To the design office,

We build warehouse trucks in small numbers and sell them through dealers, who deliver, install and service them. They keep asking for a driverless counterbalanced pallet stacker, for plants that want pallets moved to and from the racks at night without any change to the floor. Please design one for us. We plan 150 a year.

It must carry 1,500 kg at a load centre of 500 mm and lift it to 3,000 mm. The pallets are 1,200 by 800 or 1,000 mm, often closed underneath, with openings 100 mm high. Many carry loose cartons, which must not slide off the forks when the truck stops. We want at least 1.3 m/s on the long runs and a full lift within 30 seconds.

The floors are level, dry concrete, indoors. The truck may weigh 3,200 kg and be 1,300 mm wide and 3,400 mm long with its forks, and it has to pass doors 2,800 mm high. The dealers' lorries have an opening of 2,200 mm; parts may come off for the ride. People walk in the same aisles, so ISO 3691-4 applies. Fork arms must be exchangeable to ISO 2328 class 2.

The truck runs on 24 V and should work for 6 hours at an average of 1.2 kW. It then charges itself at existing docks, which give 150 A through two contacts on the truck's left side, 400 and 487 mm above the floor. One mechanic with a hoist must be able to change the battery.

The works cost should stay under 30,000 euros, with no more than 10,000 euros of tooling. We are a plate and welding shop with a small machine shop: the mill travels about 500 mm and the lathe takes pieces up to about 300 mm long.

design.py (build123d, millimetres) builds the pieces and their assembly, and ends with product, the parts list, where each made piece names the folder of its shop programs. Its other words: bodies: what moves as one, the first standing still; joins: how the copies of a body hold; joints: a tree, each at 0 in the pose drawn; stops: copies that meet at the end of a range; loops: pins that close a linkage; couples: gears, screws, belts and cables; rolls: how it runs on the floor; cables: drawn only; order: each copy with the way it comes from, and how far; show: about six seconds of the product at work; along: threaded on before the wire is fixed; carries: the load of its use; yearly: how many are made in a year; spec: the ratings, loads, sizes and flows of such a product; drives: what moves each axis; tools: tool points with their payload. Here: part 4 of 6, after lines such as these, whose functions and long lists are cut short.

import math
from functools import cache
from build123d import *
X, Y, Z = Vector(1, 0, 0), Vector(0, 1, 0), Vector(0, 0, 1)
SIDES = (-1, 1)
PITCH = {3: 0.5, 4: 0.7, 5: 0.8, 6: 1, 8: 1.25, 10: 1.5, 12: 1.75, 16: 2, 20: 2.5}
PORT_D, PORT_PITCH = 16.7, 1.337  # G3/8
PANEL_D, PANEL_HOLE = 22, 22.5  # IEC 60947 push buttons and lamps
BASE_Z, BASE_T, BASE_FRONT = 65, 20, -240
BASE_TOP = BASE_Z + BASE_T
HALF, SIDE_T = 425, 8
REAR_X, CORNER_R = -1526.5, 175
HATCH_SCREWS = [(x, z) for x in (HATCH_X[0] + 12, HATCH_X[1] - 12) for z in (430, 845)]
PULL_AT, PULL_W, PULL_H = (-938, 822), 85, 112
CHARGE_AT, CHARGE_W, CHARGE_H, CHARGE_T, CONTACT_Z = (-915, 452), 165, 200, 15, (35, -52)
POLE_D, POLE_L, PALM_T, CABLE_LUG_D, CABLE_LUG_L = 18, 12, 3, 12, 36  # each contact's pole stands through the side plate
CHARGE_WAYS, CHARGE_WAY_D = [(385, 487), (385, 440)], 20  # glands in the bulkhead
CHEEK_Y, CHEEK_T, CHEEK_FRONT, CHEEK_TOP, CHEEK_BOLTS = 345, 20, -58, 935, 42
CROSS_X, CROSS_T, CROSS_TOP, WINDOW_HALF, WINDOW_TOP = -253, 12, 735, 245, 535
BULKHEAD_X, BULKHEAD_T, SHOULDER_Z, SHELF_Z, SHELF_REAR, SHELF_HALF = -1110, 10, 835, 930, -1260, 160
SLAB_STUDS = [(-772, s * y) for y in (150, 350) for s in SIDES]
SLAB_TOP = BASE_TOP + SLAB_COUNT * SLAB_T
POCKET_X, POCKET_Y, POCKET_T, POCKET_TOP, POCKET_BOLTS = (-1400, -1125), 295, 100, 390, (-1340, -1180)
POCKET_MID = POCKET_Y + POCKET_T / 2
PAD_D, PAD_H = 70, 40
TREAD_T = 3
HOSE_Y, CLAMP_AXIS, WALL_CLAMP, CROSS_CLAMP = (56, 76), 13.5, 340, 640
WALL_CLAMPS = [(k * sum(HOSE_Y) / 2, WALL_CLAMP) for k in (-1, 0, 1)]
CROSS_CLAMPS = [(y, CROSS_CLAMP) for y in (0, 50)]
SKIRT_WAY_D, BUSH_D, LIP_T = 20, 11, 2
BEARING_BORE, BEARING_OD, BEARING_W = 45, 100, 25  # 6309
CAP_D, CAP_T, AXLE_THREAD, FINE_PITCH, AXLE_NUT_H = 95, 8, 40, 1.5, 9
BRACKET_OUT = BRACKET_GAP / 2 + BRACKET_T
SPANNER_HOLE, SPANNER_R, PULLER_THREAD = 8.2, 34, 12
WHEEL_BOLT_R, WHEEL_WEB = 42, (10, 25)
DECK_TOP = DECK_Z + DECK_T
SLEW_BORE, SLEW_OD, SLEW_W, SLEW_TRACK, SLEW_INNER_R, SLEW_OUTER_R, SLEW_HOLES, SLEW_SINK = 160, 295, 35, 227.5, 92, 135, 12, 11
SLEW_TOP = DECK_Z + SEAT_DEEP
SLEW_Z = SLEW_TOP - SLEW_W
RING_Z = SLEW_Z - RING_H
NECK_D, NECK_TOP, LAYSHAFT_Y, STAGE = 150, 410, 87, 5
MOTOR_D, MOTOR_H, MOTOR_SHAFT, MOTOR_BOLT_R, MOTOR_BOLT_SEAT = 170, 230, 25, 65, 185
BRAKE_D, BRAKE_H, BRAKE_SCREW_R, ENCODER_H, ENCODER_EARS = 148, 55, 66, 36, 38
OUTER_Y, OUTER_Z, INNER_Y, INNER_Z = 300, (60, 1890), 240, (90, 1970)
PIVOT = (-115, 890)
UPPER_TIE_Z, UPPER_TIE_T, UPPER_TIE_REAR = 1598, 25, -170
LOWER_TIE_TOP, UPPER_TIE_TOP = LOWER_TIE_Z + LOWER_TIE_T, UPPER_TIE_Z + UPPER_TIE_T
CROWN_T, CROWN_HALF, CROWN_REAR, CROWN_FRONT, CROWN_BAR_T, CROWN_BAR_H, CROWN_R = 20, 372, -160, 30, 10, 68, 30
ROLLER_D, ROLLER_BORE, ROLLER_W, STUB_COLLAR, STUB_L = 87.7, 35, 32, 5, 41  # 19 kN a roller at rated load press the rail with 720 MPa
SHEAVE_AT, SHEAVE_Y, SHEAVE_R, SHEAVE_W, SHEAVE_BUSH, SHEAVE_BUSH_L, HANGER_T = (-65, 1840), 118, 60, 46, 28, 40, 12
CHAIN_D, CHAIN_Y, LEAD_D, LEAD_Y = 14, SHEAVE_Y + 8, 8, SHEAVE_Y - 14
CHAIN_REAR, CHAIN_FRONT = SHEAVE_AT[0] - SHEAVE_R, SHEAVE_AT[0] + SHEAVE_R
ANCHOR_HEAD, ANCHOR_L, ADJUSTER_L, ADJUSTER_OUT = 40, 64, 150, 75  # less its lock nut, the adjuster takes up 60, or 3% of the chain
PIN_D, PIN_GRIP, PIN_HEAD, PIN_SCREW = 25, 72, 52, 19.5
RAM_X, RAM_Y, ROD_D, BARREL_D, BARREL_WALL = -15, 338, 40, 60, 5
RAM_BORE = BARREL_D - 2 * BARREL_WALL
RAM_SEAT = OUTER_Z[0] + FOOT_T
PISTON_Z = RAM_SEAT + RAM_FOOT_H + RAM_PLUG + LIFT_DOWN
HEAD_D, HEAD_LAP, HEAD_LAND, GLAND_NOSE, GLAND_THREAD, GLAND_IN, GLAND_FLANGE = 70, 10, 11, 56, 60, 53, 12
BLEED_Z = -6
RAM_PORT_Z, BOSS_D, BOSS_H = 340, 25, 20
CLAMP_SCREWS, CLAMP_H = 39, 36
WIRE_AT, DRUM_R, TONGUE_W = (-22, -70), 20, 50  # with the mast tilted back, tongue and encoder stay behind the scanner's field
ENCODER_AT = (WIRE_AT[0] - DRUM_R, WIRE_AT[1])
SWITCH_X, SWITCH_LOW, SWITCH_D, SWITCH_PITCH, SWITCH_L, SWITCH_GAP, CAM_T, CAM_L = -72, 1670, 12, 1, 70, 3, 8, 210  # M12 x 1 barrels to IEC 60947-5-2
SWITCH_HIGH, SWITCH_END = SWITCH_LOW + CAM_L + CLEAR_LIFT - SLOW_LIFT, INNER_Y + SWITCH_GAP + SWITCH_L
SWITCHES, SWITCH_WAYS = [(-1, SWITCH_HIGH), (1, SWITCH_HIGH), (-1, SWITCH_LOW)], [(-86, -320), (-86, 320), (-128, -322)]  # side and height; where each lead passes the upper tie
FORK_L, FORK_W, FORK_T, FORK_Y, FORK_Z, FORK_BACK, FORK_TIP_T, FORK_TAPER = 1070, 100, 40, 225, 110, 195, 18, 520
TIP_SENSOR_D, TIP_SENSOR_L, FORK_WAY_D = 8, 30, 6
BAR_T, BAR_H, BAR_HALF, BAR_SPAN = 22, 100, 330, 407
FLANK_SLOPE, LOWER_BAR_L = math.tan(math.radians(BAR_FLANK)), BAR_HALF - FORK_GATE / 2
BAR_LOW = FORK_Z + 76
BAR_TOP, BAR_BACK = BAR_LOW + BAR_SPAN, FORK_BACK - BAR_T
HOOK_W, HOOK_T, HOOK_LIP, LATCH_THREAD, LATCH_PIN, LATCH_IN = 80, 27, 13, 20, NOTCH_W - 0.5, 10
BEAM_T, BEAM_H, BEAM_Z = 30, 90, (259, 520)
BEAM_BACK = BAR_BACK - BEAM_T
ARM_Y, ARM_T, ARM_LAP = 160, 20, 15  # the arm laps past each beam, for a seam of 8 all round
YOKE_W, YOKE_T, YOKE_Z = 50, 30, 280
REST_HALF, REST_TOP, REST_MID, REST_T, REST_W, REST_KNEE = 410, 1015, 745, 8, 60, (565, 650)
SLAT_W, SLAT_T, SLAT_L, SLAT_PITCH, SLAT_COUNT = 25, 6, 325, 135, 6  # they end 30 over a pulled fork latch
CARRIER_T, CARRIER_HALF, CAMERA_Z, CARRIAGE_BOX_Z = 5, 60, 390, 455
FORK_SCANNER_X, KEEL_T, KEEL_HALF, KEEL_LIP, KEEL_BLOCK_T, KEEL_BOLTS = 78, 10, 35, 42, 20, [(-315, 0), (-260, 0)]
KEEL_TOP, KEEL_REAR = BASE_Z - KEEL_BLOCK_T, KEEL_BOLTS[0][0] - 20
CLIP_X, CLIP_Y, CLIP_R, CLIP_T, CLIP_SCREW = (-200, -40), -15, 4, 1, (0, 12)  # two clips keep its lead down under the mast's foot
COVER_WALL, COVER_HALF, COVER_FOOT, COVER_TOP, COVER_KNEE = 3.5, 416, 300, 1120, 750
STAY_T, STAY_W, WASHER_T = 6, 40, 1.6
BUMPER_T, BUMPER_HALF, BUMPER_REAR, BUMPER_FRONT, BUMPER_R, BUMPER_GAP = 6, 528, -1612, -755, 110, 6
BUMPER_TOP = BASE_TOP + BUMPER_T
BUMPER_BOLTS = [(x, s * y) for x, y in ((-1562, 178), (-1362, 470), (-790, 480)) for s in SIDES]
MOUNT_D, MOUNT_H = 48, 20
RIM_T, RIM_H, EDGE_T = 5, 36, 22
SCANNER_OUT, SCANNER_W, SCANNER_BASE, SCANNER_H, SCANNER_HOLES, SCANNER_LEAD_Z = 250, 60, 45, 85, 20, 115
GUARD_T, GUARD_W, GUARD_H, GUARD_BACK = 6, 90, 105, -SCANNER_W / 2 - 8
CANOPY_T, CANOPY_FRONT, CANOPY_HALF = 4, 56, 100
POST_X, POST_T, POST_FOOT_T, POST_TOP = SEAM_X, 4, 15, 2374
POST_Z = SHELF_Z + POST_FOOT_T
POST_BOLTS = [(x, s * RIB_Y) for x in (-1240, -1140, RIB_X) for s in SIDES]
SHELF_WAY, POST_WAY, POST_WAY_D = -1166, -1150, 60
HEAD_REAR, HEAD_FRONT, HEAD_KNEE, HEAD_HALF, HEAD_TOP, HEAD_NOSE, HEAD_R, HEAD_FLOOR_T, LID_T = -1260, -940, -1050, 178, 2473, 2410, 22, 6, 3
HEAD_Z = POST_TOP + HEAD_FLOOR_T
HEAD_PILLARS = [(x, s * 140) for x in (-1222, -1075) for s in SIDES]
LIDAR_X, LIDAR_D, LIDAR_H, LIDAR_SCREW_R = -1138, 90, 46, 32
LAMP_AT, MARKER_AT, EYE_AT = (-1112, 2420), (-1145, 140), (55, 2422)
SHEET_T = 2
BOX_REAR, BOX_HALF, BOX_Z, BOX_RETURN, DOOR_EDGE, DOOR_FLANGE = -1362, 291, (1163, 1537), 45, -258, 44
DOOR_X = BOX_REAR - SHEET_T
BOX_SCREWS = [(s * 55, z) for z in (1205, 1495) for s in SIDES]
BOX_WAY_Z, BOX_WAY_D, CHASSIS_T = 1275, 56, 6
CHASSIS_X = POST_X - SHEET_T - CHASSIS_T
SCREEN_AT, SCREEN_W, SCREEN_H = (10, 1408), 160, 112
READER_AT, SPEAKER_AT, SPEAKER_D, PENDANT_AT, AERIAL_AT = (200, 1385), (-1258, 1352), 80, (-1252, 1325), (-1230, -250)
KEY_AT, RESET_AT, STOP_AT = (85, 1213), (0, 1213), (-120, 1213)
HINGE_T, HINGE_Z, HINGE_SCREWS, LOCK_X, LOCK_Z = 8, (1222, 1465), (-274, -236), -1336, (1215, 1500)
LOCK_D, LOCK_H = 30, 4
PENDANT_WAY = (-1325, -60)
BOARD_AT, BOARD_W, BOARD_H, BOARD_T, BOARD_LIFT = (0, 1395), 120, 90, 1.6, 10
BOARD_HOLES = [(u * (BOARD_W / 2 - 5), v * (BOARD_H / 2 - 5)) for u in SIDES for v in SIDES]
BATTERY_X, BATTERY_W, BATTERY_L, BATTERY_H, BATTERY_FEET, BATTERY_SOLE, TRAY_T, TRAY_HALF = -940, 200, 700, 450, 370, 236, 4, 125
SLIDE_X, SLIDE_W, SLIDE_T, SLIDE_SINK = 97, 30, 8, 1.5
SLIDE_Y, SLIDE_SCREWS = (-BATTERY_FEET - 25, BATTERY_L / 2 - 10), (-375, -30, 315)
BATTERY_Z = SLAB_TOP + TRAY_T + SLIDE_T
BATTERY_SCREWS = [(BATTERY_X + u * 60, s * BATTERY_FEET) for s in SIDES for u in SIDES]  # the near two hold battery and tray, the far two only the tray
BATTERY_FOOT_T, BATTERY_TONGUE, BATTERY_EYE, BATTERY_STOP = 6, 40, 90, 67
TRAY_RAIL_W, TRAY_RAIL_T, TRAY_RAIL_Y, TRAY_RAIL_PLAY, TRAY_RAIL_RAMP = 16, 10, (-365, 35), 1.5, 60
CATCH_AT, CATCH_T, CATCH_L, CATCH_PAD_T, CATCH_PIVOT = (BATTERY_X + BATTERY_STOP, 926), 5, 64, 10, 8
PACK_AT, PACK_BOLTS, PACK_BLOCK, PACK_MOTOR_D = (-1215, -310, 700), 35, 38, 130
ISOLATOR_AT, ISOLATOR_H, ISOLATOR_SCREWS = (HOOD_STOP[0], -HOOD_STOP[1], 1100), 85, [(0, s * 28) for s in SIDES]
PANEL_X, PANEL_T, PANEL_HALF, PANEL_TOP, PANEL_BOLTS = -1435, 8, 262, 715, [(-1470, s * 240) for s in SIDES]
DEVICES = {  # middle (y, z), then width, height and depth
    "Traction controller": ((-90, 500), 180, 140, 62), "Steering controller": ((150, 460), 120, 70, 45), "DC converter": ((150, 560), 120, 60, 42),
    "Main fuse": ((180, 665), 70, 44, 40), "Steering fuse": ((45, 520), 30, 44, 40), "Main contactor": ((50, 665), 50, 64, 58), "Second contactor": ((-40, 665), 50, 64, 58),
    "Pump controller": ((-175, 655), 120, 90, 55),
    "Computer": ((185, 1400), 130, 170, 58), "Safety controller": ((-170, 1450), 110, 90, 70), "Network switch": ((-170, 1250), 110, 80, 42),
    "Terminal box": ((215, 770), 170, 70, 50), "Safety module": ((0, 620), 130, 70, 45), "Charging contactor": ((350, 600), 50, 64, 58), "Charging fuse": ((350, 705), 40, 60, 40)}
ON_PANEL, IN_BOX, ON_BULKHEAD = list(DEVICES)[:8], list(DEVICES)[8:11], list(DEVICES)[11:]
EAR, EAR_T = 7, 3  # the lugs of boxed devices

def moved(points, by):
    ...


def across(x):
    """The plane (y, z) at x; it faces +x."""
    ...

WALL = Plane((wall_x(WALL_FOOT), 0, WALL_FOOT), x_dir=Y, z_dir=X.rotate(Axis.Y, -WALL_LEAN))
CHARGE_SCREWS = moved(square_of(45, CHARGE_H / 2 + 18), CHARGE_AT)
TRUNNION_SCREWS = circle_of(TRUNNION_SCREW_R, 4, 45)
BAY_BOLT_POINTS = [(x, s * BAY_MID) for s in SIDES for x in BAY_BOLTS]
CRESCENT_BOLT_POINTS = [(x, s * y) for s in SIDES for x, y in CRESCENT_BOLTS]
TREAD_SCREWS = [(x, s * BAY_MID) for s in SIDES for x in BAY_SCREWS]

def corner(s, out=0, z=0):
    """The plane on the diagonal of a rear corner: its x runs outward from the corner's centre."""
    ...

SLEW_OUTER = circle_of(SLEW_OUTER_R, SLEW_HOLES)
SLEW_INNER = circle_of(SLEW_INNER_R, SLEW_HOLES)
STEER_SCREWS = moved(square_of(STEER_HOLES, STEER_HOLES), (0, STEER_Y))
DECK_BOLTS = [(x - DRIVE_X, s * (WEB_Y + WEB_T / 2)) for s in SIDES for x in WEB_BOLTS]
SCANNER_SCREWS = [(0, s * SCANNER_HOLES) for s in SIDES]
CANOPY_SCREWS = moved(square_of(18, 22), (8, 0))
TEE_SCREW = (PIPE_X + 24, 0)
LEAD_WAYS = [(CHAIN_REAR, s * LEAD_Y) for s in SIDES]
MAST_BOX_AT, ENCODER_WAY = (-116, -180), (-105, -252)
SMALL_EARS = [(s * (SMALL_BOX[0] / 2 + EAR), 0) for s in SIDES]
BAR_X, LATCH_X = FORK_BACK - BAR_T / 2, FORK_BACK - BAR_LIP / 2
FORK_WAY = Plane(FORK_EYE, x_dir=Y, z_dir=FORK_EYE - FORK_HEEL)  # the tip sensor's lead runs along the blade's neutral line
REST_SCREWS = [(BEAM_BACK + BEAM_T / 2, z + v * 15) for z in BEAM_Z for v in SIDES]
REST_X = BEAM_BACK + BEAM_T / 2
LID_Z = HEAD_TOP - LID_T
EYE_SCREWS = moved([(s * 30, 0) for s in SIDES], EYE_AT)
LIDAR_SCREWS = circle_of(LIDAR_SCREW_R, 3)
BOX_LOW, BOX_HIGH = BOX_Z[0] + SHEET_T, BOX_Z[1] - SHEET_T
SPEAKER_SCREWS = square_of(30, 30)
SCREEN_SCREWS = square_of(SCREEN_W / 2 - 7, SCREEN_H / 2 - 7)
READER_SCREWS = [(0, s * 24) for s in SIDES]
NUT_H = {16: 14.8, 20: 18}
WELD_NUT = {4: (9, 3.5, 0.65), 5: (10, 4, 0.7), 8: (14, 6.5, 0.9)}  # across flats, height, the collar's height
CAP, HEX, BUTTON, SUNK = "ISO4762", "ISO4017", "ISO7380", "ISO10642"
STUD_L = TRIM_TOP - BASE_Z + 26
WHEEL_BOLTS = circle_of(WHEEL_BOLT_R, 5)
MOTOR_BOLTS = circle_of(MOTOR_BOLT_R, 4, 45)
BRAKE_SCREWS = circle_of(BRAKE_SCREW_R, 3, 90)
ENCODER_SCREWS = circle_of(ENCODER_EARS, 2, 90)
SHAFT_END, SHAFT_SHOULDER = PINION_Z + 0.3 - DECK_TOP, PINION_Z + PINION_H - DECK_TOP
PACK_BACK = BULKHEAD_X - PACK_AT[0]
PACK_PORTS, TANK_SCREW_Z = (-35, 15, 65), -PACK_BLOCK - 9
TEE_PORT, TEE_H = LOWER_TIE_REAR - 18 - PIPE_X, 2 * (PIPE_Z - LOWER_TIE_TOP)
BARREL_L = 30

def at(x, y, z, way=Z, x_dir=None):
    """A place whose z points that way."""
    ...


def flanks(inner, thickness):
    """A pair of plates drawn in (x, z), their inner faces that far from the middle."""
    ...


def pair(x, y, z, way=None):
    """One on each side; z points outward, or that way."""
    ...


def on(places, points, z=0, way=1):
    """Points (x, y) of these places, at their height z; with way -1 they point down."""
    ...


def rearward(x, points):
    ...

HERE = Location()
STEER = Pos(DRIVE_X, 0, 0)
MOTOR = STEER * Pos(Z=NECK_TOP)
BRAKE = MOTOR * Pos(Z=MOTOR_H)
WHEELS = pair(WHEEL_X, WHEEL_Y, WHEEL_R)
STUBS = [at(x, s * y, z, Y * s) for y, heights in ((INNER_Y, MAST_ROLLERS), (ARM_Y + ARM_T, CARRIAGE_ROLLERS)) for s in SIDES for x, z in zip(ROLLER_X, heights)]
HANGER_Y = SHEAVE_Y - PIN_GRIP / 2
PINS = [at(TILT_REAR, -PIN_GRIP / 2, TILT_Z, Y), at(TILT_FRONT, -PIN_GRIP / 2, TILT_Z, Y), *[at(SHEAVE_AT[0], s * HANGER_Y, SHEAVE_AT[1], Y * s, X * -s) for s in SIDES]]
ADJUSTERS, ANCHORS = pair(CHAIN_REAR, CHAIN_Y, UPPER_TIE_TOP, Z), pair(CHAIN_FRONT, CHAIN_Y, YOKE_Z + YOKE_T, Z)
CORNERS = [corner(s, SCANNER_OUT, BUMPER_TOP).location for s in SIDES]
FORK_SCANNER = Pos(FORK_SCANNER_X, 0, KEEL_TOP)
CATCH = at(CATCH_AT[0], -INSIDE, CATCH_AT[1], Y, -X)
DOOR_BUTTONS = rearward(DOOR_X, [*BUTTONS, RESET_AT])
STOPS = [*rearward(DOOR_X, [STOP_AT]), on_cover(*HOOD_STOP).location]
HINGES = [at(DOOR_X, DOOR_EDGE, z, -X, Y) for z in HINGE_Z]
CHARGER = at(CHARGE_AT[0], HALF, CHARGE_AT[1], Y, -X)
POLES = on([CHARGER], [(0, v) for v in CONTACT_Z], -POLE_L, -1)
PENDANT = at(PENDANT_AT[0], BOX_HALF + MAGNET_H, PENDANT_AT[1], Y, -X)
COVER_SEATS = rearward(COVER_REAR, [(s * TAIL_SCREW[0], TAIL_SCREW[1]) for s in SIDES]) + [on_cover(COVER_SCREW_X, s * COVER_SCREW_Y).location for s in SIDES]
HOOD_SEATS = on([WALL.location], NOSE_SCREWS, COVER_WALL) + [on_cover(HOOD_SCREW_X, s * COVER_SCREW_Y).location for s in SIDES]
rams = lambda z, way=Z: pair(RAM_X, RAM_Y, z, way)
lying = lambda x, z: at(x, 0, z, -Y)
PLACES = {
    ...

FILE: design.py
    "Sheave hanger": [Pos(SHEAVE_AT[0], 0, SHEAVE_AT[1]) * place for y in (HANGER_Y, HANGER_Y + PIN_GRIP - HANGER_T) for place in flanks(y, HANGER_T)],
    "Chain keeper": pair(SHEAVE_AT[0], SHEAVE_Y, SHEAVE_AT[1], -Y),
    "Sheave": pair(SHEAVE_AT[0], SHEAVE_Y, SHEAVE_AT[1]),
    "Sheave bush": pair(SHEAVE_AT[0], SHEAVE_Y - SHEAVE_BUSH_L / 2, SHEAVE_AT[1]),
    "Roller stub": STUBS,
    "Guide roller inner ring": on(STUBS, [(0, 0)], STUB_COLLAR),
    "Guide roller outer ring": on(STUBS, [(0, 0)], STUB_COLLAR),
    "Roller circlip": on(STUBS, [(0, 0)], STUB_COLLAR + ROLLER_W + 0.05),
    "Thrust pad": on(STUBS, [(0, 0)], STUB_L),
    "Chain adjuster": on(ADJUSTERS, [(0, 0)], ADJUSTER_OUT),
    "Chain anchor": ANCHORS,
    "Anchor nut": ADJUSTERS + on(ADJUSTERS, [(0, 0)], -UPPER_TIE_T, -1) + on(ANCHORS, [(0, 0)], -YOKE_T, -1) + on(ANCHORS, [(0, 0)], -YOKE_T - NUT_H[16], -1),
    "Cable tensioner": on([HERE], LEAD_WAYS, LOWER_TIE_TOP),
    "Carriage arm": flanks(ARM_Y, ARM_T),
    "Chain yoke": [lying(CHAIN_FRONT, YOKE_Z)],
    "Carriage beam": [lying(REST_X, z) for z in BEAM_Z],
    "Lower fork bar": pair(BAR_X, BAR_HALF - LOWER_BAR_L / 2, BAR_LOW + BAR_H / 2, -Y),
    "Upper fork bar": pair(BAR_X, BAR_HALF / 2, BAR_TOP - BAR_H / 2, -Y),
    "Sensor carrier": [across(BEAM_BACK - CARRIER_T).location],
    "Fork": pair(0, FORK_Y, 0, Z),
    "Fork latch": pair(LATCH_X, FORK_Y, BAR_TOP + HOOK_T, Z),
    "Fork tip sensor": [Pos(Y=s * FORK_Y) * FORK_WAY.offset(-2).location for s in SIDES],
    "Backrest side": [Location((REST_X, 0, 0), (0, 0, 90 - 90 * s)) for s in SIDES],
    "Backrest rail": [lying(REST_X + REST_W / 2 - 20, z) for z in (REST_MID, REST_TOP)],
    "Backrest slat": [Pos(REST_X + REST_W / 2, SLAT_PITCH * (k - (SLAT_COUNT - 1) / 2), REST_TOP - SLAT_L) for k in range(SLAT_COUNT)],
    "Pallet camera": [at(BEAM_BACK, 0, CAMERA_Z, X)],
    "Junction box": [at(*MAST_BOX_AT, LOWER_TIE_TOP, Z, Y), at(BEAM_BACK - CARRIER_T, 0, CARRIAGE_BOX_Z, -X)],
    "Height encoder": [Pos(*ENCODER_AT, RAM_SEAT)],
    "Mast switch": [at(SWITCH_X, s * SWITCH_END, z, Y * s) for s, z in SWITCHES],
    "Switch nut": [at(SWITCH_X, s * OUTER_Y, z, Y * s) for s, z in SWITCHES],
    "Wire eye": [at(*WIRE_AT, YOKE_Z, -Z)],
    "Bumper plate": [Pos(Z=BASE_TOP)],
    "Bumper rim": [Pos(Z=BUMPER_TOP - RIM_H)],
    "Bumper boss": on([HERE], BUMPER_BOLTS, BUMPER_TOP),
    "Contact edge": [Pos(Z=BUMPER_TOP - RIM_H)],
    "Scanner guard": CORNERS,
    "Scanner canopy": on(CORNERS, [(0, 0)], GUARD_H),
    "Safety scanner": [*CORNERS, FORK_SCANNER],
    "Battery tray": [Pos(BATTERY_X, 0, SLAB_TOP)],
    "Tray end": [at(BATTERY_X, BATTERY_L / 2, SLAB_TOP + TRAY_T, Y, -X)],
    "Tray rail": [at(BATTERY_X + s * (TRAY_HALF - TRAY_T - TRAY_RAIL_W / 2), 0, BATTERY_Z + BATTERY_FOOT_T + TRAY_RAIL_PLAY, Y) for s in SIDES],
    "Slide strip": [at(BATTERY_X + s * SLIDE_X, 0, SLAB_TOP + TRAY_T, Y) for s in SIDES],
    "Catch pad": [CATCH],
    "Battery catch": [CATCH * Pos(Z=CATCH_PAD_T + 0.2)],
    "Catch screw": [CATCH * Pos(Z=CATCH_PAD_T)],
    "Battery": [Pos(BATTERY_X, 0, BATTERY_Z)],
    "Charging plate": [CHARGER],
    "Charging contact": on([CHARGER], [(0, v) for v in CONTACT_Z]),
    "Cable lug": POLES,
    "Charging gland": rearward(BULKHEAD_X, CHARGE_WAYS),
    "Power panel": [HERE],
    **{name: rearward(PANEL_X if name in ON_PANEL else CHASSIS_X if name in IN_BOX else BULKHEAD_X, [DEVICES[name][0]]) for name in DEVICES},
    "Post foot": [Pos(Z=SHELF_Z)],
    "Post channel": [HERE],
    "Post back": [across(POST_X).location],
    "Head floor": [Pos(Z=POST_TOP)],
    "Head band": [HERE],
    "Head lid": [HERE],
    "Head pillar": on([HERE], HEAD_PILLARS, HEAD_Z),
    "Navigation lidar": [Pos(LIDAR_X, 0, HEAD_TOP)],
    "Obstacle camera": rearward(HEAD_REAR + SHEET_T, [EYE_AT]),
    "Status lamp": pair(LAMP_AT[0], HEAD_HALF, LAMP_AT[1]),
    "Marker lamp": [at(MARKER_AT[0], s * MARKER_AT[1], POST_TOP, -Z, Vector(-1, s)) for s in SIDES],
    "Box shell": [HERE],
    "Box roof": [Pos(Z=BOX_HIGH)],
    "Box floor": [Pos(Z=BOX_Z[0])],
    "Box door": [HERE],
    "Lock rosette": [at(LOCK_X, BOX_HALF + SHEET_T, z, Y) for z in LOCK_Z],
    "Box chassis": [across(CHASSIS_X).location],
    "Hinge base": HINGES,
    "Hinge leaf": HINGES,
    "Board pillar": rearward(CHASSIS_X, moved(BOARD_HOLES, BOARD_AT)),
    "IO board": rearward(CHASSIS_X - BOARD_LIFT, [BOARD_AT]),
    "Screen case": rearward(DOOR_X, [SCREEN_AT]),
    "Screen glass": rearward(DOOR_X, [SCREEN_AT]),
    "Card reader": rearward(DOOR_X, [READER_AT]),
    "Push button": DOOR_BUTTONS[:-1],
    "Reset button": DOOR_BUTTONS[-1:],
    "Key switch": rearward(DOOR_X, [KEY_AT]),
    "Stop button body": STOPS,
    "Stop button head": STOPS,
    "Speaker": [at(SPEAKER_AT[0], -BOX_HALF, SPEAKER_AT[1], -Y)],
    "Pendant": [PENDANT],
    "Pendant magnet": [PENDANT],
    "Aerial": [Pos(*AERIAL_AT, BOX_Z[1])],
    "Cable gland": [at(*PENDANT_WAY, BOX_Z[0], -Z)],
    "Hinge nut": [at(x, y, z + s * 22, X) for x, y in zip((BOX_REAR + SHEET_T, BOX_REAR), HINGE_SCREWS) for z in HINGE_Z for s in SIDES],
    "Speaker nut": [at(x, SHEET_T - BOX_HALF, z, Y) for x, z in moved(SPEAKER_SCREWS, SPEAKER_AT)],
    "Door nut": [at(LOCK_X, BOX_HALF - SHEET_T, z, -Y) for z in LOCK_Z],
    "Hose clamp": [*on([WALL.location], WALL_CLAMPS, -SIDE_T, -1), *[at(CROSS_X + CROSS_T, y, z, X) for y, z in CROSS_CLAMPS]],
    "Cable clip": [Pos(x, CLIP_Y, KEEL_TOP) for x in CLIP_X],
    "Cable bush": [*on([HERE], SWITCH_WAYS, UPPER_TIE_TOP), Pos(*ENCODER_WAY, LOWER_TIE_TOP), *pair(CHAIN_FRONT, LEAD_Y, YOKE_Z + YOKE_T, Z)],
    "Guide bush": on([HERE], LEAD_WAYS, UPPER_TIE_TOP),
    "Skirt grommet": [corner(s, CORNER_R, SCANNER_LEAD_Z).location * at(0, 0, 0, X) for s in SIDES],
    "Guard grommet": [place * at(GUARD_BACK, 0, SCANNER_LEAD_Z - BUMPER_TOP, X) for place in CORNERS],
    "Box grommet": rearward(CHASSIS_X, [(0, BOX_WAY_Z)]),
    "Head grommet": [Pos(POST_WAY, 0, HEAD_Z)],
    "Post nut": [at(POST_X + POST_T, y, z, X) for y, z in BOX_SCREWS],
    "Cover washer": COVER_SEATS + HOOD_SEATS,
    "Rear cover": [HERE],
    "Hood": [HERE],
}
PANELS = [(name, k, wall) for name, walls in (("Push button", [SHEET_T] * 4), ("Reset button", [SHEET_T]), ("Key switch", [SHEET_T]), ("Stop button body", [SHEET_T, COVER_WALL]),
                                              ("Status lamp", [SHEET_T] * 2), ("Marker lamp", [HEAD_FLOOR_T] * 2), ("Aerial", [SHEET_T]), ("Cable gland", [SHEET_T])) for k, wall in enumerate(walls)]
PLACES["Panel nut"] = [PLACES[name][k] * at(0, 0, -wall, -Z) for name, k, wall in PANELS]


def lugs_of(names):
    return [seat for name in names for seat in on(PLACES[name], [(s * (DEVICES[name][1] / 2 + EAR), 0) for s in SIDES], EAR_T)]


SCREWS = {  # standard, thread, length, seats; thread lock on all but those of door, hatch and covers and those in plastic cases
    "Ballast bolt": (HEX, 20, 50, [at(x, y, BASE_Z, -Z) for x, y in BAY_BOLT_POINTS + CRESCENT_BOLT_POINTS] + pair(POCKET_BOLTS[1], POCKET_MID, BASE_Z, -Z)),
    "Pad screw": (CAP, 20, 65, on(PLACES["Tip pad"], [(0, 0)], PAD_H - 24)),
    "Hose clamp bolt": (HEX, 6, 35, on(PLACES["Hose clamp"], [(0, 0)], 2 * CLAMP_AXIS)),
    "Keel bolt": (HEX, 10, 50, on([HERE], KEEL_BOLTS, BASE_TOP)),
    "Clip screw": (BUTTON, 5, 10, on(PLACES["Cable clip"], [CLIP_SCREW], 2 * CLIP_T)),
    "Cheek bolt": (HEX, 10, 16, [seat for s in SIDES for seat in pair(PIVOT[0] + s * CHEEK_BOLTS, CHEEK_Y + CHEEK_T / 2, CHEEK_TOP, Z)]),
    "Axle screw": (SUNK, PULLER_THREAD, 20, on(WHEELS, [(0, 0)], BRACKET_OUT + CAP_T)),
    "Deck bolt": (HEX, 12, 50, on([STEER], DECK_BOLTS, DECK_TOP)),
    "Tread screw": (BUTTON, 6, 12, on(PLACES["Tread plate"], TREAD_SCREWS, TREAD_T)),
    "Slewing outer screw": (CAP, 10, 45, on([STEER], SLEW_OUTER, SLEW_Z + SLEW_SINK, -1)),
    "Slewing inner screw": (CAP, 10, 70, on([STEER], SLEW_INNER, SLEW_TOP - SLEW_SINK)),
    "Wheel bolt": (HEX, 12, 35, on(PLACES["Drive tyre"], WHEEL_BOLTS, WHEEL_WEB[0], -1)),
    "Motor bolt": (CAP, 8, 200, on([MOTOR], MOTOR_BOLTS, MOTOR_BOLT_SEAT)),
    "Brake screw": (CAP, 6, 70, on([BRAKE], BRAKE_SCREWS, BRAKE_H)),
    "Encoder screw": (CAP, 3, 8, on([BRAKE], ENCODER_SCREWS, BRAKE_H + 2)),
    "Steering motor screw": (HEX, 8, 30, on([STEER], STEER_SCREWS, DECK_TOP + 10)),
    "Pinion screw": (CAP, 8, 20, on(PLACES["Pinion washer"], [(0, 0)], 3)),
    "Tank screw": (CAP, 6, 12, [Pos(PACK_AT) * place for place in pair(0, 52, TANK_SCREW_Z)]),
    "Pack bolt": (HEX, 10, 25, [at(BULKHEAD_X + BULKHEAD_T, PACK_AT[1] + s * PACK_BOLTS, PACK_AT[2], X) for s in SIDES]),
    "Panel screw": (CAP, 8, 25, on([HERE], PANEL_BOLTS, DECK_TOP + PANEL_T)),
    "Controller screw": (CAP, 5, 12, lugs_of(ON_PANEL + ON_BULKHEAD)),
    "Computer screw": (CAP, 5, 8, lugs_of(IN_BOX)),
    "Sensor screw": (CAP, 5, 8, on(PLACES["Height encoder"] + PLACES["Junction box"] + PLACES["Pallet camera"], SMALL_EARS, EAR_T)),
    "Scanner screw": (CAP, 5, 12, on(CORNERS, SCANNER_SCREWS, -BUMPER_T, -1)),
    "Canopy screw": (BUTTON, 5, 10, on(PLACES["Scanner canopy"], CANOPY_SCREWS, CANOPY_T)),
    "Fork scanner screw": (SUNK, 5, 16, on([FORK_SCANNER], SCANNER_SCREWS, -KEEL_T, -1)),
    "Isolator screw": (CAP, 5, 12, on(PLACES["Isolator body"], ISOLATOR_SCREWS, STAY_T)),
    "Bumper bolt": (HEX, 10, 45, on([HERE], BUMPER_BOLTS, BUMPER_TOP + MOUNT_H)),
    "Battery screw": (CAP, 10, 35, on([HERE], BATTERY_SCREWS[:2], BATTERY_Z + BATTERY_FOOT_T)),
    "Tray screw": (CAP, 10, 20, on([HERE], BATTERY_SCREWS[2:], SLAB_TOP + TRAY_T)),
    "Slide screw": (SUNK, 5, 10, on([HERE], [(BATTERY_X + s * SLIDE_X, y) for s in SIDES for y in SLIDE_SCREWS], BATTERY_Z - SLIDE_SINK)),
    "Charging plate screw": (BUTTON, 6, 12, [at(x, HALF + 4, z, Y) for x, z in CHARGE_SCREWS]),
    "Pole bolt": (HEX, 8, 16, on(POLES, [(0, 0)], PALM_T)),
    "Hatch screw": (SUNK, 6, 16, [at(x, -HALF, z, -Y) for x, z in HATCH_SCREWS]),
    "Pull screw": (BUTTON, 4, 10, on(PLACES["Hatch pull"], [(0, s * (PULL_H / 2 - 7)) for s in SIDES], 2)),
    "Trunnion screw": (CAP, 8, 25, on(PLACES["Trunnion pin"], TRUNNION_SCREWS, 8)),
    "Pin screw": (CAP, 6, 16, on(PINS, [(0, PIN_SCREW)], -5, -1)),
    "Clamp screw": (CAP, 8, 35, [at(RAM_X + u * CLAMP_SCREWS, s * (RAM_Y + 20), UPPER_TIE_Z + UPPER_TIE_T / 2, Y * s) for s in SIDES for u in SIDES]),
    "Piston screw": (CAP, 16, 70, rams(PISTON_Z + 20, -Z)),
    "Rod screw": (SUNK, 12, 60, rams(INNER_Z[1] + CROWN_T)),
    "Tee screw": (CAP, 8, 45, [Pos(*TEE_SCREW, LOWER_TIE_TOP + TEE_H)]),
    "Backrest bolt": (HEX, 10, 25, [at(x, s * (BAR_HALF + REST_T), z, Y * s) for s in SIDES for x, z in REST_SCREWS]),
    "Post screw": (CAP, 10, 25, on([HERE], POST_BOLTS, POST_Z)),
    "Lidar screw": (CAP, 4, 10, on(PLACES["Navigation lidar"], LIDAR_SCREWS, -LID_T, -1)),
    "Camera screw": (BUTTON, 4, 8, rearward(HEAD_REAR, EYE_SCREWS)),
    "Lid screw": (BUTTON, 5, 10, on([HERE], HEAD_PILLARS, HEAD_TOP)),
    "Box screw": (CAP, 8, 20, rearward(CHASSIS_X, BOX_SCREWS)),
    "Board screw": (CAP, 3, 6, on(PLACES["IO board"], BOARD_HOLES, BOARD_T)),
    "Door device screw": (CAP, 4, 8, on(PLACES["Screen case"], SCREEN_SCREWS, -SHEET_T, -1) + on(PLACES["Card reader"], READER_SCREWS, -SHEET_T, -1)),
    "Speaker screw": (BUTTON, 4, 10, on(PLACES["Speaker"], SPEAKER_SCREWS, 3)),
    "Hinge screw": (BUTTON, 4, 12, on(HINGES, [(y - DOOR_EDGE, s * 22) for y in HINGE_SCREWS for s in SIDES], 4)),
    "Door screw": (BUTTON, 5, 16, on(PLACES["Lock rosette"], [(0, 0)], LOCK_H)),
    "Cover screw": (BUTTON, 6, 16, on(COVER_SEATS, [(0, 0)], WASHER_T)),
    "Hood screw": (BUTTON, 6, 16, on(HOOD_SEATS, [(0, 0)], WASHER_T)),
}
PLACES.update({name: screw[3] for name, screw in SCREWS.items()})
WHEEL_TRACK, ROLLER_TRACK = (BEARING_BORE + BEARING_OD) / 2 - 12, ROLLER_BORE + 14


# ---------------------------------------------------------------- the product
def every(name, *numbers):
    """The names of these copies, or of all."""
    return [f"{name}-{k}" for k in numbers or range(1, len(PLACES[name]) + 1)]


def all_of(*names):
    return [copy for name in names for copy in every(name)]


def place_of(copy):
    name, _, number = copy.rpartition("-")
    return PLACES[name][int(number) - 1]


def xyz(vector):
    return [round(v, 4) for v in Vector(vector)]


def thread(d, start, end, points=((0, 0),), male=False, pitch=None, on=Plane.XY):
    return [{"male": male, "d": d, "pitch": pitch or PITCH[d], "from": xyz(on.from_local_coords((u, v, start))), "to": xyz(on.from_local_coords((u, v, end)))} for u, v in points]


def made(names, material, finish, **more):
    return {name: {"folder": name.lower().replace(" ", "_"), "material": material, "finish": finish, **more} for name in names}


def bought(what, material, finish, grams=None, **more):
    return {"bought": what, "material": material, "finish": finish, **({"grams": grams} if grams else {}), **more}


SLATE, RED, BLACK = "#3b5373 paint", "#e3242f paint", "black plastic"
S235, S355, DC01, C45, CRMO = "mild steel S235", "structural steel S355", "steel DC01", "steel C45", "alloy steel 42CrMo4"
BARREL = thread(PANEL_D, 0, -BARREL_L + 1, male=True, pitch=FINE_PITCH)
GEARBOX = "helical and bevel wheel gearbox 25:1, 800 N m, oil bath, taper rollers and lip seal"
TRACTION = "AC traction motor 24 V 3 kW, 10 N m, 2,870 rpm"
STEERING = "steering servo motor 24 V 400 W with 63:1 planetary gearbox, 72 N m, absolute encoder, and a second one on its output for the safety circuit"
PACK = "hydraulic power pack 24 V 3.5 kW, gear pump 9 L/min at 190 bar, relief valves 210 bar for the lift and 160 bar for the tilt, check valve, lift selector, proportional lowering and tilt valves, seat valve, 6 L tank with breather"
TILT_CYLINDER = "double-acting tilt cylinder, bore 50, rod 30, stroke 105, 180 bar, with holding valves"
SLEWING = "sealed crossed roller slewing bearing 160 x 295 x 35, type X: both rings counterbored, from opposite sides; static 173 kN"
ROLLER = "sealed mast roller bearing 35 x 87.7 x 32, static 45 kN"
TRUNNION = "maintenance-free spherical plain bearing GE 40, 40 x 62 x 28"
ISOLATOR = "emergency battery disconnect switch 24 V 250 A, push to break, pull to make"
STOP = "emergency stop button 22 mm, twist release, 2 NC, sealed"
DRIVE_WHEEL = "polyurethane drive wheel 250 x 80, five bolts, 2,000 kg"
CHARGING = "charging contact plate, two poles, 24 V 150 A"
SCREEN = "touch screen 5 inch, 24 V 6 W"
BRAKE_NAME = "spring-applied motor brake 32 N m, 24 V 40 W"

PIECES = {
    **made(["Base plate"], S235, SLATE, threads=thread(20, 0, BASE_T, SLAB_STUDS)),
    **made(["Right side plate", "Left side plate", "Hatch stop", "Battery hatch", "Skirt", "Front wall", "Bulkhead", "Post rib", "Deck web", "Drive deck", "Leg plate", "Leg bar", "Wheel roof", "Cross plate", "Cover stay",
            "Ballast slab", "Bay ballast", "Rear ballast", "Tread plate", "Battery tray", "Bumper plate", "Bumper rim", "Scanner guard", "Post foot", "Post channel", "Post back", "Head floor", "Head lid",
            "Backrest side", "Backrest rail", "Backrest slat", "Sensor carrier", "Ram clamp", "Hatch hook", "Cheek rib", "Scanner keel", "Keel block", "Isolator bracket", "Trim ballast", "Well ballast",
            "Tray end", "Catch pad", "Bumper boss", "Gusset back", "Switch cam", "Lock rosette", "Tray rail", "Scanner canopy"], S235, SLATE),
    **made(["Leg end", "Wheel bracket", "Outer wheel bracket", "Mast cheek", "Base lug", "Lug bridge", "Outer rail", "Mast foot", "Mast lug", "Lower tie", "Upper tie", "Tie gusset", "Trunnion lug", "Trunnion hub", "Inner rail", "Inner tie", "Crown plate", "Crown bar",
            "Sheave hanger", "Chain keeper", "Roller stub", "Carriage arm", "Chain yoke", "Carriage beam", "Lower fork bar", "Upper fork bar", "Ram foot", "Ram barrel", "Wheel hub"], S355, SLATE),
    **made(["Ram head"], S355, SLATE, threads=thread(GLAND_THREAD, GLAND_IN, 28, pitch=FINE_PITCH) + thread(6, HEAD_D / 2, RAM_BORE / 2 + 0.5, [(0, BLEED_Z)], on=Plane.YZ)),
    **made(["Port boss"], S355, SLATE, threads=thread(PORT_D, BOSS_H, BOSS_H - 13, pitch=PORT_PITCH)),
    **made(["Head band", "Box shell", "Box roof", "Box floor", "Box door"], DC01, SLATE),
    **made(["Tip pad", "Wheel spacer", "Bearing sleeve", "Sheave", "Rod cone"], C45, "zinc steel"),
    **made(["Wheel axle"], CRMO, "zinc steel", threads=thread(AXLE_THREAD, -BRACKET_OUT - AXLE_NUT_H - 4, -BRACKET_OUT - 1, male=True, pitch=FINE_PITCH)),
    **made(["Ram gland"], C45, "zinc steel", threads=thread(GLAND_THREAD, 29, GLAND_IN - 4, male=True, pitch=FINE_PITCH)),
    **made(["Trunnion pin", "Pivot pin"], CRMO, "zinc steel"),
    **made(["Ring gear", "Steering pinion"], CRMO, "blackened steel"),
    **made(["Stop tube"], S355, "steel"),
    **made(["Ram rod"], "hardened shaft steel", "chrome"),
    **made(["Ram piston"], "cast iron", "cast iron"),
    **made(["Right oil pipe", "Left oil pipe"], S235, "zinc steel"),
    **made(["Thrust pad"], "acetal (POM)", "white plastic"),
    **made(["Slide strip"], "PTFE", "white plastic"),
    **made(["Power panel", "Rating plate"], "aluminium 5052-H32", "aluminium"),
    **made(["Box chassis", "Battery catch"], S235, "zinc steel"),
    **made(["Rear cover", "Hood"], "ABS", RED),
    **made(["IO board"], "FR4", "green"),
    **{name: {"bought": f"{kind} M{d}x{length}"} for name, (kind, d, length, _) in SCREWS.items()},
    "Ballast stud": {"bought": f"ROD M20x{STUD_L}"},
    "Ballast washer": {"bought": "ISO7089 M20"},
    "Ballast nut": {"bought": "ISO4032 M20"},
    "Anchor nut": {"bought": "ISO4032 M16"},
    "Switch nut": {"bought": f"ISO4035 M{SWITCH_D}x{SWITCH_PITCH}"},
    "Axle nut": bought("self-locking bearing nut M40 x 1.5", "steel", "zinc steel", threads=thread(AXLE_THREAD, 0, AXLE_NUT_H, pitch=FINE_PITCH)),
    "Panel nut": bought("lock nut M22 x 1.5, 27 across flats", "brass", "nickel", threads=thread(PANEL_D, 0, 5, pitch=FINE_PITCH)),

    **{name: bought(f"hexagon weld nut DIN 929 M{d}", "steel", "steel", threads=thread(d, -WELD_NUT[d][2], WELD_NUT[d][1])) for name, d in (("Hinge nut", 4), ("Speaker nut", 4), ("Door nut", 5), ("Post nut", 8))},
    "Catch screw": bought("shoulder screw 8 x 5.5 with thread M6", "steel", "zinc steel", threads=thread(6, 0, -9, male=True)),
    "Cover washer": bought("wide washer ISO 7093 M6", "steel", "zinc steel"),
    "Support washer": bought("support washer DIN 988 S 45 x 55 x 3", "spring steel", "ground steel"),
    "Pinion washer": bought("shaft end washer 9 x 32 x 3", "steel", "zinc steel"),
    "Pinion key": bought("parallel key DIN6885 B 6 x 6 x 25", "steel C45", "steel"),
    "Pin circlip": bought("shaft circlip DIN 471 25 x 1.2", "spring steel", "blackened steel", flexible=True),
    "Roller circlip": bought("shaft circlip DIN 471 35 x 1.5", "spring steel", "blackened steel", flexible=True),
    "Head pillar": bought("hexagon pillar M5 x 90, male and female", "steel", "zinc steel", threads=thread(5, 0, -HEAD_FLOOR_T, male=True) + thread(5, LID_Z - HEAD_Z, LID_Z - HEAD_Z - 12)),
    "Board pillar": bought("hexagon pillar M3 x 10, male and female", "brass", "nickel", threads=thread(3, 0, -4, male=True) + thread(3, BOARD_LIFT, BOARD_LIFT - 7.2)),
    "Load tyre": bought("polyurethane press-on tyre 220 x 80 x 170, 2,200 kg", "polyurethane on a steel band", "#e6cf8f plastic", 2400),
    "Wheel bearing inner ring": bought("ball bearing 6309-2RS, 45 x 100 x 25", "bearing steel", "ground steel", 330),
    "Wheel bearing outer ring": bought("ball bearing 6309-2RS, 45 x 100 x 25", "bearing steel", "ground steel", 500),
    "Guide roller inner ring": bought(ROLLER, "bearing steel", "ground steel", 330),
    "Guide roller outer ring": bought(ROLLER, "bearing steel", "ground steel", 900),
    "Trunnion ring": bought(TRUNNION, "bearing steel", "blackened steel", 165),
    "Trunnion ball": bought(TRUNNION, "bearing steel", "chrome", 160),
    "Sheave bush": bought("wrapped composite bush 25 x 28 x 40", "steel, bronze and PTFE", "bronze"),
    "Slewing bearing outer ring": bought(SLEWING, "bearing steel", "ground steel", 6550),
    "Slewing bearing inner ring": bought(SLEWING, "bearing steel", "ground steel", 4850),
    "Gearbox case": bought(GEARBOX, "cast iron", "black paint", 24000, threads=thread(10, RING_Z, RING_Z - 19, SLEW_INNER) + thread(8, NECK_TOP, NECK_TOP - 20, MOTOR_BOLTS)),
    "Gearbox wheel shaft": bought(GEARBOX, "steel", "ground steel", 4300, threads=thread(12, WHEEL_WEB[1], 45, WHEEL_BOLTS)),
    "Gearbox layshaft": bought(GEARBOX, "steel", "ground steel", 2700),
    "Gearbox input pinion": bought(GEARBOX, "steel", "ground steel", 700),
    "Drive wheel centre": bought(DRIVE_WHEEL, "cast iron", "black paint", 6500),
    "Drive tyre": bought(DRIVE_WHEEL, "polyurethane", "#e6cf8f plastic", 1700),
    "Traction stator": bought(TRACTION, "steel, copper and aluminium", "aluminium", 17000, threads=thread(6, MOTOR_H, MOTOR_H - 18, BRAKE_SCREWS)),
    "Traction rotor": bought(TRACTION, "steel", "ground steel", 9000),
    "Brake body": bought(BRAKE_NAME, "steel", "zinc steel", 3800, threads=thread(3, BRAKE_H, BRAKE_H - 10, ENCODER_SCREWS)),
    "Brake disc": bought(BRAKE_NAME, "steel hub, disc with linings", "blackened steel", 420),
    "Traction encoder": bought("hollow shaft safety encoder 58 mm, 1,024 lines, two separate outputs, 24 V", "aluminium", BLACK, 250),
    "Steering motor": bought(STEERING, "steel and aluminium", "black paint", 7500),
    "Steering shaft": bought(STEERING, "steel", "ground steel", 550, threads=thread(8, SHAFT_END, SHAFT_END + 22)),
    "Steering buffer": bought("stop bolt M16, 10.9, head 24 x 25 in a polyurethane sleeve", "steel", "black plastic", 95, threads=thread(16, 0, -21, male=True)),
    "Power pack": bought(PACK, "steel and aluminium", "aluminium", 21000, threads=thread(10, PACK_BACK, PACK_BACK - 24, [(s * PACK_BOLTS, 0) for s in SIDES], on=Plane.YZ)
                         + [one for s in SIDES for one in thread(6, s * 49, s * 36, [(0, TANK_SCREW_Z)], on=Plane.XZ)]),
    "Oil tank": bought(PACK, "HDPE", "white plastic", 5200),
    "Tilt barrel": bought(TILT_CYLINDER, "steel", "black paint", 3600),
    "Tilt rod": bought(TILT_CYLINDER, "steel, hard chromed", "chrome", 2440),
    "Bleed plug": bought("taper thread plug M6 x 8 with sealing coat, hexagon socket", "steel", "zinc steel", threads=thread(6, 0, -8, male=True)),
    "Rod bush": bought("wrapped composite bush 40 x 44 x 20", "steel, bronze and PTFE", "bronze"),
    "Rod seal": bought("hydraulic rod seal 40 x 50 x 7, polyurethane u-cup, 400 bar", "TPU", "blue plastic", 4.75),
    "Rod wiper": bought("rod wiper 40 x 48 x 5/8 for a housing to ISO 6195 type A", "rubber NBR", "black rubber", 3),
    "Gland O-ring": bought("O-ring 50 x 3, NBR 90 Shore A", "rubber NBR", "black rubber", 1.5),
    "Ram elbow": bought("swivel elbow G3/8 to 12L pipe, with hose-burst valve", "steel", "zinc steel", 160, threads=thread(PORT_D, 0, -10, male=True, pitch=PORT_PITCH)),
    "Oil tee": bought("tee block for 12L pipe, 315 bar", "steel", "zinc steel", 600),
    **{name: bought(f"anchor bolt M16 x {length} with pin, for leaf chain BL534", "steel", "blackened steel", threads=thread(16, 0, -length, male=True)) for name, length in (("Chain anchor", ANCHOR_L), ("Chain adjuster", ADJUSTER_L))},
    "Cable tensioner": bought("sprung mast cable tensioner M16 for cable 8, 60 N, travel 60", "steel", "zinc steel", 190, threads=thread(16, 0, -17, male=True)),
    "Fork": bought("forged fork arm ISO 2328 class 2A, 100 x 40 x 1070, proof tested to ISO 2330, bored for a tip sensor", "quenched and tempered steel", SLATE, 46200,
                   threads=thread(LATCH_THREAD, BAR_TOP + HOOK_T, BAR_TOP, [(LATCH_X, 0)], pitch=FINE_PITCH) + thread(TIP_SENSOR_D, 0, -TIP_SENSOR_L - 4, pitch=1, on=FORK_WAY)),
    "Fork latch": bought("sprung latch pin of a class 2 fork, for notches of 16, lift 12", "steel", "zinc steel", 140, threads=thread(LATCH_THREAD, 0, -20, male=True, pitch=FINE_PITCH)),
    "Fork tip sensor": bought("photoelectric sensor M8 x 1, 24 V, 0.3 m", "stainless steel", "steel", 8, threads=thread(TIP_SENSOR_D, 0, -TIP_SENSOR_L, male=True, pitch=1)),
    "Pallet camera": bought("pallet pose and load detection 3D camera, 24 V 5 W", "aluminium", BLACK, 220),
    "Junction box": bought("sensor junction box IP67 with M12 sockets and CAN inclinometer, 24 V", "PBT", BLACK, 160),
    "Height encoder": bought("draw-wire absolute encoder, 3 m, CAN, 24 V", "aluminium", BLACK, 450),
    "Mast switch": bought("inductive safety switch M12 x 1, two channels, 24 V, range 6 mm", "brass", "nickel", 35, threads=thread(SWITCH_D, 0, 8 - SWITCH_L, male=True, pitch=SWITCH_PITCH)),
    "Wire eye": bought("draw-wire end fitting M5", "stainless steel", "steel", threads=thread(5, 0, -8, male=True)),
    "Contact edge": bought("safety contact edge 22 x 36, two channels", "rubber EPDM", "black rubber", 1600),
    "Safety scanner": bought("safety laser scanner, 270 degrees, 24 V 4 W, with RS-485 distance output", "aluminium and PC", "#1c2740 plastic", 350, threads=thread(5, 0, 10, SCANNER_SCREWS)),
    "Battery": bought("lithium iron phosphate battery 24 V 350 Ah in a steel case to the truck's drawing, with BMS, thermistors, fuse and 350 A plug", "steel", "black paint", 130000),
    "Charging plate": bought(CHARGING, "PA6", "#35d890 plastic", 550),
    "Charging contact": bought(CHARGING, "copper", "copper", 400, threads=thread(8, -POLE_L, 16 - POLE_L)),
    "Cable lug": bought("tubular cable lug DIN 46235, 35 mm2, for M8, with its sleeve", "copper", "tin", 30),
    "Charging gland": bought("cable gland M20 x 1.5, cable 7 to 13 mm, nylon, IP68", "PA6", BLACK, 13, threads=thread(CHARGE_WAY_D, 0, -9, male=True, pitch=FINE_PITCH)),
    "Charging fuse": bought("fuse 200 A in its holder", "PBT", "white plastic", 120),
    "Charging contactor": bought("contactor 24 V 200 A with mirror contact and coil suppressor", "PBT and copper", "grey plastic", 650),
    "Traction controller": bought("AC motor controller 24 V 350 A, CAN", "aluminium and PBT", BLACK, 2200),
    "Steering controller": bought("servo driver 24 V 50 A, CAN", "aluminium and PBT", BLACK, 550),
    "DC converter": bought("isolated DC converter 24 V to 24 V 300 W, with remote on/off input", "aluminium", "aluminium", 600),
    "Main fuse": bought("fuse block, 250 A main fuse and 20 A branch fuse", "PBT", "white plastic", 200),
    "Steering fuse": bought("fuse 60 A in its holder", "PBT", "white plastic", 60),
    **{name: bought("contactor 24 V 250 A with mirror contact and coil suppressor", "PBT and copper", "grey plastic", 650) for name in ("Main contactor", "Second contactor")},
    "Pump controller": bought("DC pump motor controller 24 V 250 A, CAN, with four valve outputs", "aluminium and PBT", BLACK, 1100),
    "Safety module": bought("safe speed and angle monitor with four safe outputs, 24 V 4 W", "PC", "yellow plastic", 350),
    "Terminal box": bought("terminal box 24 V with fused outlets", "PC", "grey plastic", 400),
    "Computer": bought("fanless navigation and vision computer 24 V 45 W, with CAN and RS-485 ports", "aluminium", "aluminium", 1500),
    "Safety controller": bought("safety controller 24 V 5 W, two channels", "PC", "yellow plastic", 400),
    "Network switch": bought("Ethernet switch with Wi-Fi client, 24 V 8 W, with three passive 24 V PoE ports of 1 A each", "aluminium", "blue paint", 450),
    "Navigation lidar": bought("navigation lidar, 360 degrees, 24 V 10 W", "aluminium and PC", "#a01828 plastic", 450, threads=thread(4, 0, 9, LIDAR_SCREWS)),
    "Obstacle camera": bought("3D obstacle camera 24 V 5 W", "aluminium", "aluminium", 180, threads=thread(4, 0, -9, moved(EYE_SCREWS, (-EYE_AT[0], -EYE_AT[1])))),
    "Status lamp": bought("LED status lamp 24 V 1 W", "PC", "#40f0c0 plastic", 40, threads=BARREL),
    "Marker lamp": bought("LED width marking lamp 24 V 6 W", "aluminium and PC", "#e02030 plastic", 180, threads=BARREL),
    **{name: bought("surface hinge 70 mm, opens 180 degrees", "zinc", BLACK, 65) for name in ("Hinge base", "Hinge leaf")},
    "Screen case": bought(SCREEN, "ABS", BLACK, 330, threads=thread(4, 0, 7, SCREEN_SCREWS)),
    "Screen glass": bought(SCREEN, "glass", "#a9bdf0 plastic", 45),
    "Card reader": bought("RFID card reader 24 V 1 W, Wiegand outputs with open collectors", "ABS", "grey plastic", 90, threads=thread(4, 0, 9, READER_SCREWS)),
    "Push button": bought("metal push button 22 mm, 24 V, lit", "stainless steel", "steel", 40, threads=BARREL),
    "Reset button": bought("reset push button 22 mm, 24 V, lit yellow", "PC", "yellow plastic", 25, threads=BARREL),
    "Key switch": bought("key switch 22 mm, 24 V", "stainless steel", "steel", 60, threads=BARREL),
    "Stop button body": bought(STOP, "PA6", "yellow plastic", 35, threads=BARREL),
    "Stop button head": bought(STOP, "PA6", "red plastic", 14),
    "Isolator body": bought(ISOLATOR, "PA6 and copper", "yellow plastic", 520, threads=thread(5, 0, -10, ISOLATOR_SCREWS)),
    "Isolator knob": bought(ISOLATOR, "PA6", "red plastic", 14),
    "Speaker": bought("voice warning speaker 24 V 5 W", "ABS", "#8fa3c0 plastic", 140),
    "Pendant": bought("hand pendant, four buttons, 24 V", "ABS", "yellow plastic", 380, threads=thread(6, 0, 12)),
    "Pendant magnet": bought("neodymium pot magnet 42 x 6 with stud M6, 300 N", "steel", "nickel", 65, threads=thread(6, 0, 10, male=True)),
    "Aerial": bought("Wi-Fi aerial, panel mount", "TPE", BLACK, 30, threads=BARREL),
    "Cable gland": bought("cable gland M22 x 1.5 for 7 mm", "PA6", BLACK, 10, threads=thread(PANEL_D, 0, -10, male=True, pitch=FINE_PITCH)),
    **{name: bought(f"rubber grommet for a hole of {d}", "rubber EPDM", "black rubber") for name, d in (("Skirt grommet", SKIRT_WAY_D), ("Guard grommet", SKIRT_WAY_D), ("Box grommet", BOX_WAY_D), ("Head grommet", POST_WAY_D))},
    "Cable bush": bought("slit strain relief bush for a hole of 11, cable 6 to 8", "rubber EPDM", "black rubber"),
    "Guide bush": bought("cable guide bush for a hole of 11, bore 9", "rubber EPDM", "black rubber"),
    "Hose clamp": bought("twin hose clamp DIN 3015-3 size 1D, 8 to 12 mm, with cover plate", "PP and steel", BLACK, 40),
    "Cable clip": bought("P-shaped cable clamp DIN 3016-1, 6 x 12", "steel", "zinc steel"),
    "Hatch pull": bought("recessed paddle pull 85 x 112", "stainless steel", "steel", 190),
}

ROLLER_PARTS = ("Roller stub", "Guide roller inner ring", "Roller circlip", "Thrust pad")
BODIES = {
    "chassis": ["Base plate-1"],
    "steered unit": all_of("Slewing bearing inner ring", "Ring gear", "Gearbox case", "Slewing inner screw", "Traction stator", "Motor bolt", "Brake body", "Brake screw", "Traction encoder", "Encoder screw"),
    "drive wheel": all_of("Gearbox wheel shaft", "Drive wheel centre", "Drive tyre", "Wheel bolt"),
    "layshaft": all_of("Gearbox layshaft"),
    "traction rotor": all_of("Traction rotor", "Gearbox input pinion", "Brake disc"),
    "steering pinion": all_of("Steering shaft", "Steering pinion", "Pinion key", "Pinion washer", "Pinion screw"),
    **{f"{hand} load wheel": [f"Wheel hub-{k}", f"Load tyre-{k}", *every("Wheel bearing outer ring", 2 * k - 1, 2 * k)] for k, hand in ((1, "right"), (2, "left"))},
    "tilt barrel": ["Tilt barrel-1"],
    "tilt rod": ["Tilt rod-1"],
    "outer mast": all_of("Outer rail", "Mast foot", "Mast lug", "Lower tie", "Upper tie", "Tie gusset", "Gusset back", "Trunnion lug", "Trunnion hub", "Trunnion ring", "Ram foot", "Ram barrel", "Ram head", "Port boss", "Ram gland", "Bleed plug", "Rod bush", "Rod seal",
                         "Rod wiper", "Gland O-ring", "Ram clamp", "Clamp screw", "Ram elbow", "Right oil pipe", "Left oil pipe", "Oil tee", "Tee screw", "Height encoder", "Mast switch", "Switch nut", "Chain adjuster", "Cable tensioner", "Guide bush")
    + ["Pivot pin-2", "Pin circlip-2", "Pin screw-2", "Lug bridge-2", "Junction box-1", *every("Cable bush", 1, 2, 3, 4), *every("Sensor screw", 1, 2, 3, 4), *every("Anchor nut", 1, 2, 3, 4)],
    "inner mast": all_of("Inner rail", "Inner tie", "Switch cam", "Crown plate", "Crown bar", "Sheave hanger", "Chain keeper", "Ram rod", "Rod cone", "Ram piston", "Stop tube", "Piston screw", "Rod screw")
    + [*every("Pivot pin", 3, 4), *every("Pin circlip", 3, 4), *every("Pin screw", 3, 4), *[copy for name in ROLLER_PARTS for copy in every(name, 1, 2, 3, 4)]],
    "carriage": all_of("Carriage arm", "Chain yoke", "Carriage beam", "Lower fork bar", "Upper fork bar", "Sensor carrier", "Fork", "Fork latch", "Fork tip sensor", "Backrest side", "Backrest rail", "Backrest slat", "Backrest bolt", "Pallet camera", "Wire eye", "Chain anchor")
    + ["Junction box-2", *every("Cable bush", 5, 6), *every("Sensor screw", 5, 6, 7, 8), *every("Anchor nut", 5, 6, 7, 8), *[copy for name in ROLLER_PARTS for copy in every(name, 5, 6, 7, 8)]],
    **{f"{hand} sheave": [f"Sheave-{k}", f"Sheave bush-{k}"] for k, hand in ((1, "right"), (2, "left"))},
    **{f"roller {k}": [f"Guide roller outer ring-{k}"] for k in range(1, 9)},
    "battery catch": ["Battery catch-1"],
    "box door": all_of("Box door", "Lock rosette", "Hinge leaf", "Screen case", "Screen glass", "Card reader", "Door device screw", "Push button", "Reset button", "Key switch")
    + ["Stop button body-1", "Stop button head-1", *every("Panel nut", *range(1, 8)), *every("Hinge screw", 3, 4, 7, 8), *every("Hinge nut", 5, 6, 7, 8)],
    **{f"door screw {k}": [f"Door screw-{k}"] for k in (1, 2)},
}


def joined(how, first, second):
    """Joins each of the first to the second of the same number, or to the only one."""
    first, second = (every(v) if isinstance(v, str) else v for v in (first, second))
    return [[a, second[k * len(second) // len(first)], how] for k, a in enumerate(first)]


WELDS = [  # MAG fillet welds, and bevel welds at the roller stubs; the nuts are projection welded
    ("Bulkhead", "Base plate"), ("Post rib", "Bulkhead"), ("Deck web", "Base plate"), ("Deck web", "Bulkhead"), ("Cover stay", "Bulkhead"), ("Isolator bracket", "Bulkhead"), ("Skirt", "Base plate"), ("Front wall", "Base plate"),
    *[(plate, other) for plate in ("Right side plate", "Left side plate") for other in ("Base plate", "Bulkhead", "Front wall", "Skirt")], ("Hatch stop", "Right side plate"), ("Catch pad", "Right side plate"),
    ("Leg bar", "Base plate"), ("Mast cheek", "Leg bar"), ("Mast cheek", "Cross plate"), ("Cross plate", "Base plate"), ("Leg plate", "Leg bar"), ("Leg plate", ["Right side plate-1", "Left side plate-1"]), ("Leg end", "Leg bar"), ("Leg end", "Leg plate"),
    ("Leg end", "Mast cheek"), *[(bracket, other) for bracket in ("Wheel bracket", "Outer wheel bracket") for other in ("Leg end", "Wheel roof")], ("Cheek rib", "Mast cheek"),
    (all_of("Base lug", "Mast lug"), "Lug bridge"), ("Base lug", "Base plate"), ("Hatch hook", "Battery hatch"), ("Tray end", "Battery tray"), ("Tray rail", "Battery tray"),
    ("Bumper rim", "Bumper plate"), ("Scanner guard", "Bumper plate"),
    *[("Outer rail", tie) for tie in ("Mast foot", "Lower tie", "Upper tie", "Tie gusset", "Trunnion lug")], ("Tie gusset", "Upper tie"), ("Gusset back", "Tie gusset"), ("Gusset back", "Upper tie"),
    ("Trunnion lug", "Lower tie"), ("Trunnion hub", "Trunnion lug"), ("Mast lug", "Mast foot"),
    ("Inner rail", "Crown plate"), ("Inner tie", ["Inner rail-1"]), ("Inner tie", ["Inner rail-2"]), ("Crown bar", "Crown plate"), (every("Sheave hanger", 1, 3, 2, 4), "Chain keeper"), ("Sheave hanger", "Crown plate"),
    ("Switch cam", "Inner rail"), (every("Roller stub", 1, 2, 3, 4), "Inner rail"),
    ("Ram foot", "Ram barrel"), ("Ram head", "Ram barrel"), ("Port boss", "Ram barrel"),
    (every("Roller stub", 5, 6, 7, 8), "Carriage arm"), ("Carriage arm", "Chain yoke"), *[(name, [beam]) for name in ("Carriage arm", "Sensor carrier") for beam in every("Carriage beam")],
    ("Lower fork bar", ["Carriage beam-1"]), ("Upper fork bar", ["Carriage beam-2"]), *[(name, [bar]) for name in ("Backrest side", "Backrest slat") for bar in every("Backrest rail")],
    ("Post channel", "Post foot"), ("Post back", "Post channel"), ("Post back", "Post foot"), ("Post nut", "Post back"), ("Head floor", "Post channel"), ("Head band", "Head floor"), ("Box roof", "Box shell"), ("Box floor", "Box shell"),
    (all_of("Speaker nut", "Door nut"), "Box shell"), ("Hinge nut", ["Box shell-1", "Box door-1"]), ("Lock rosette", "Box door")]
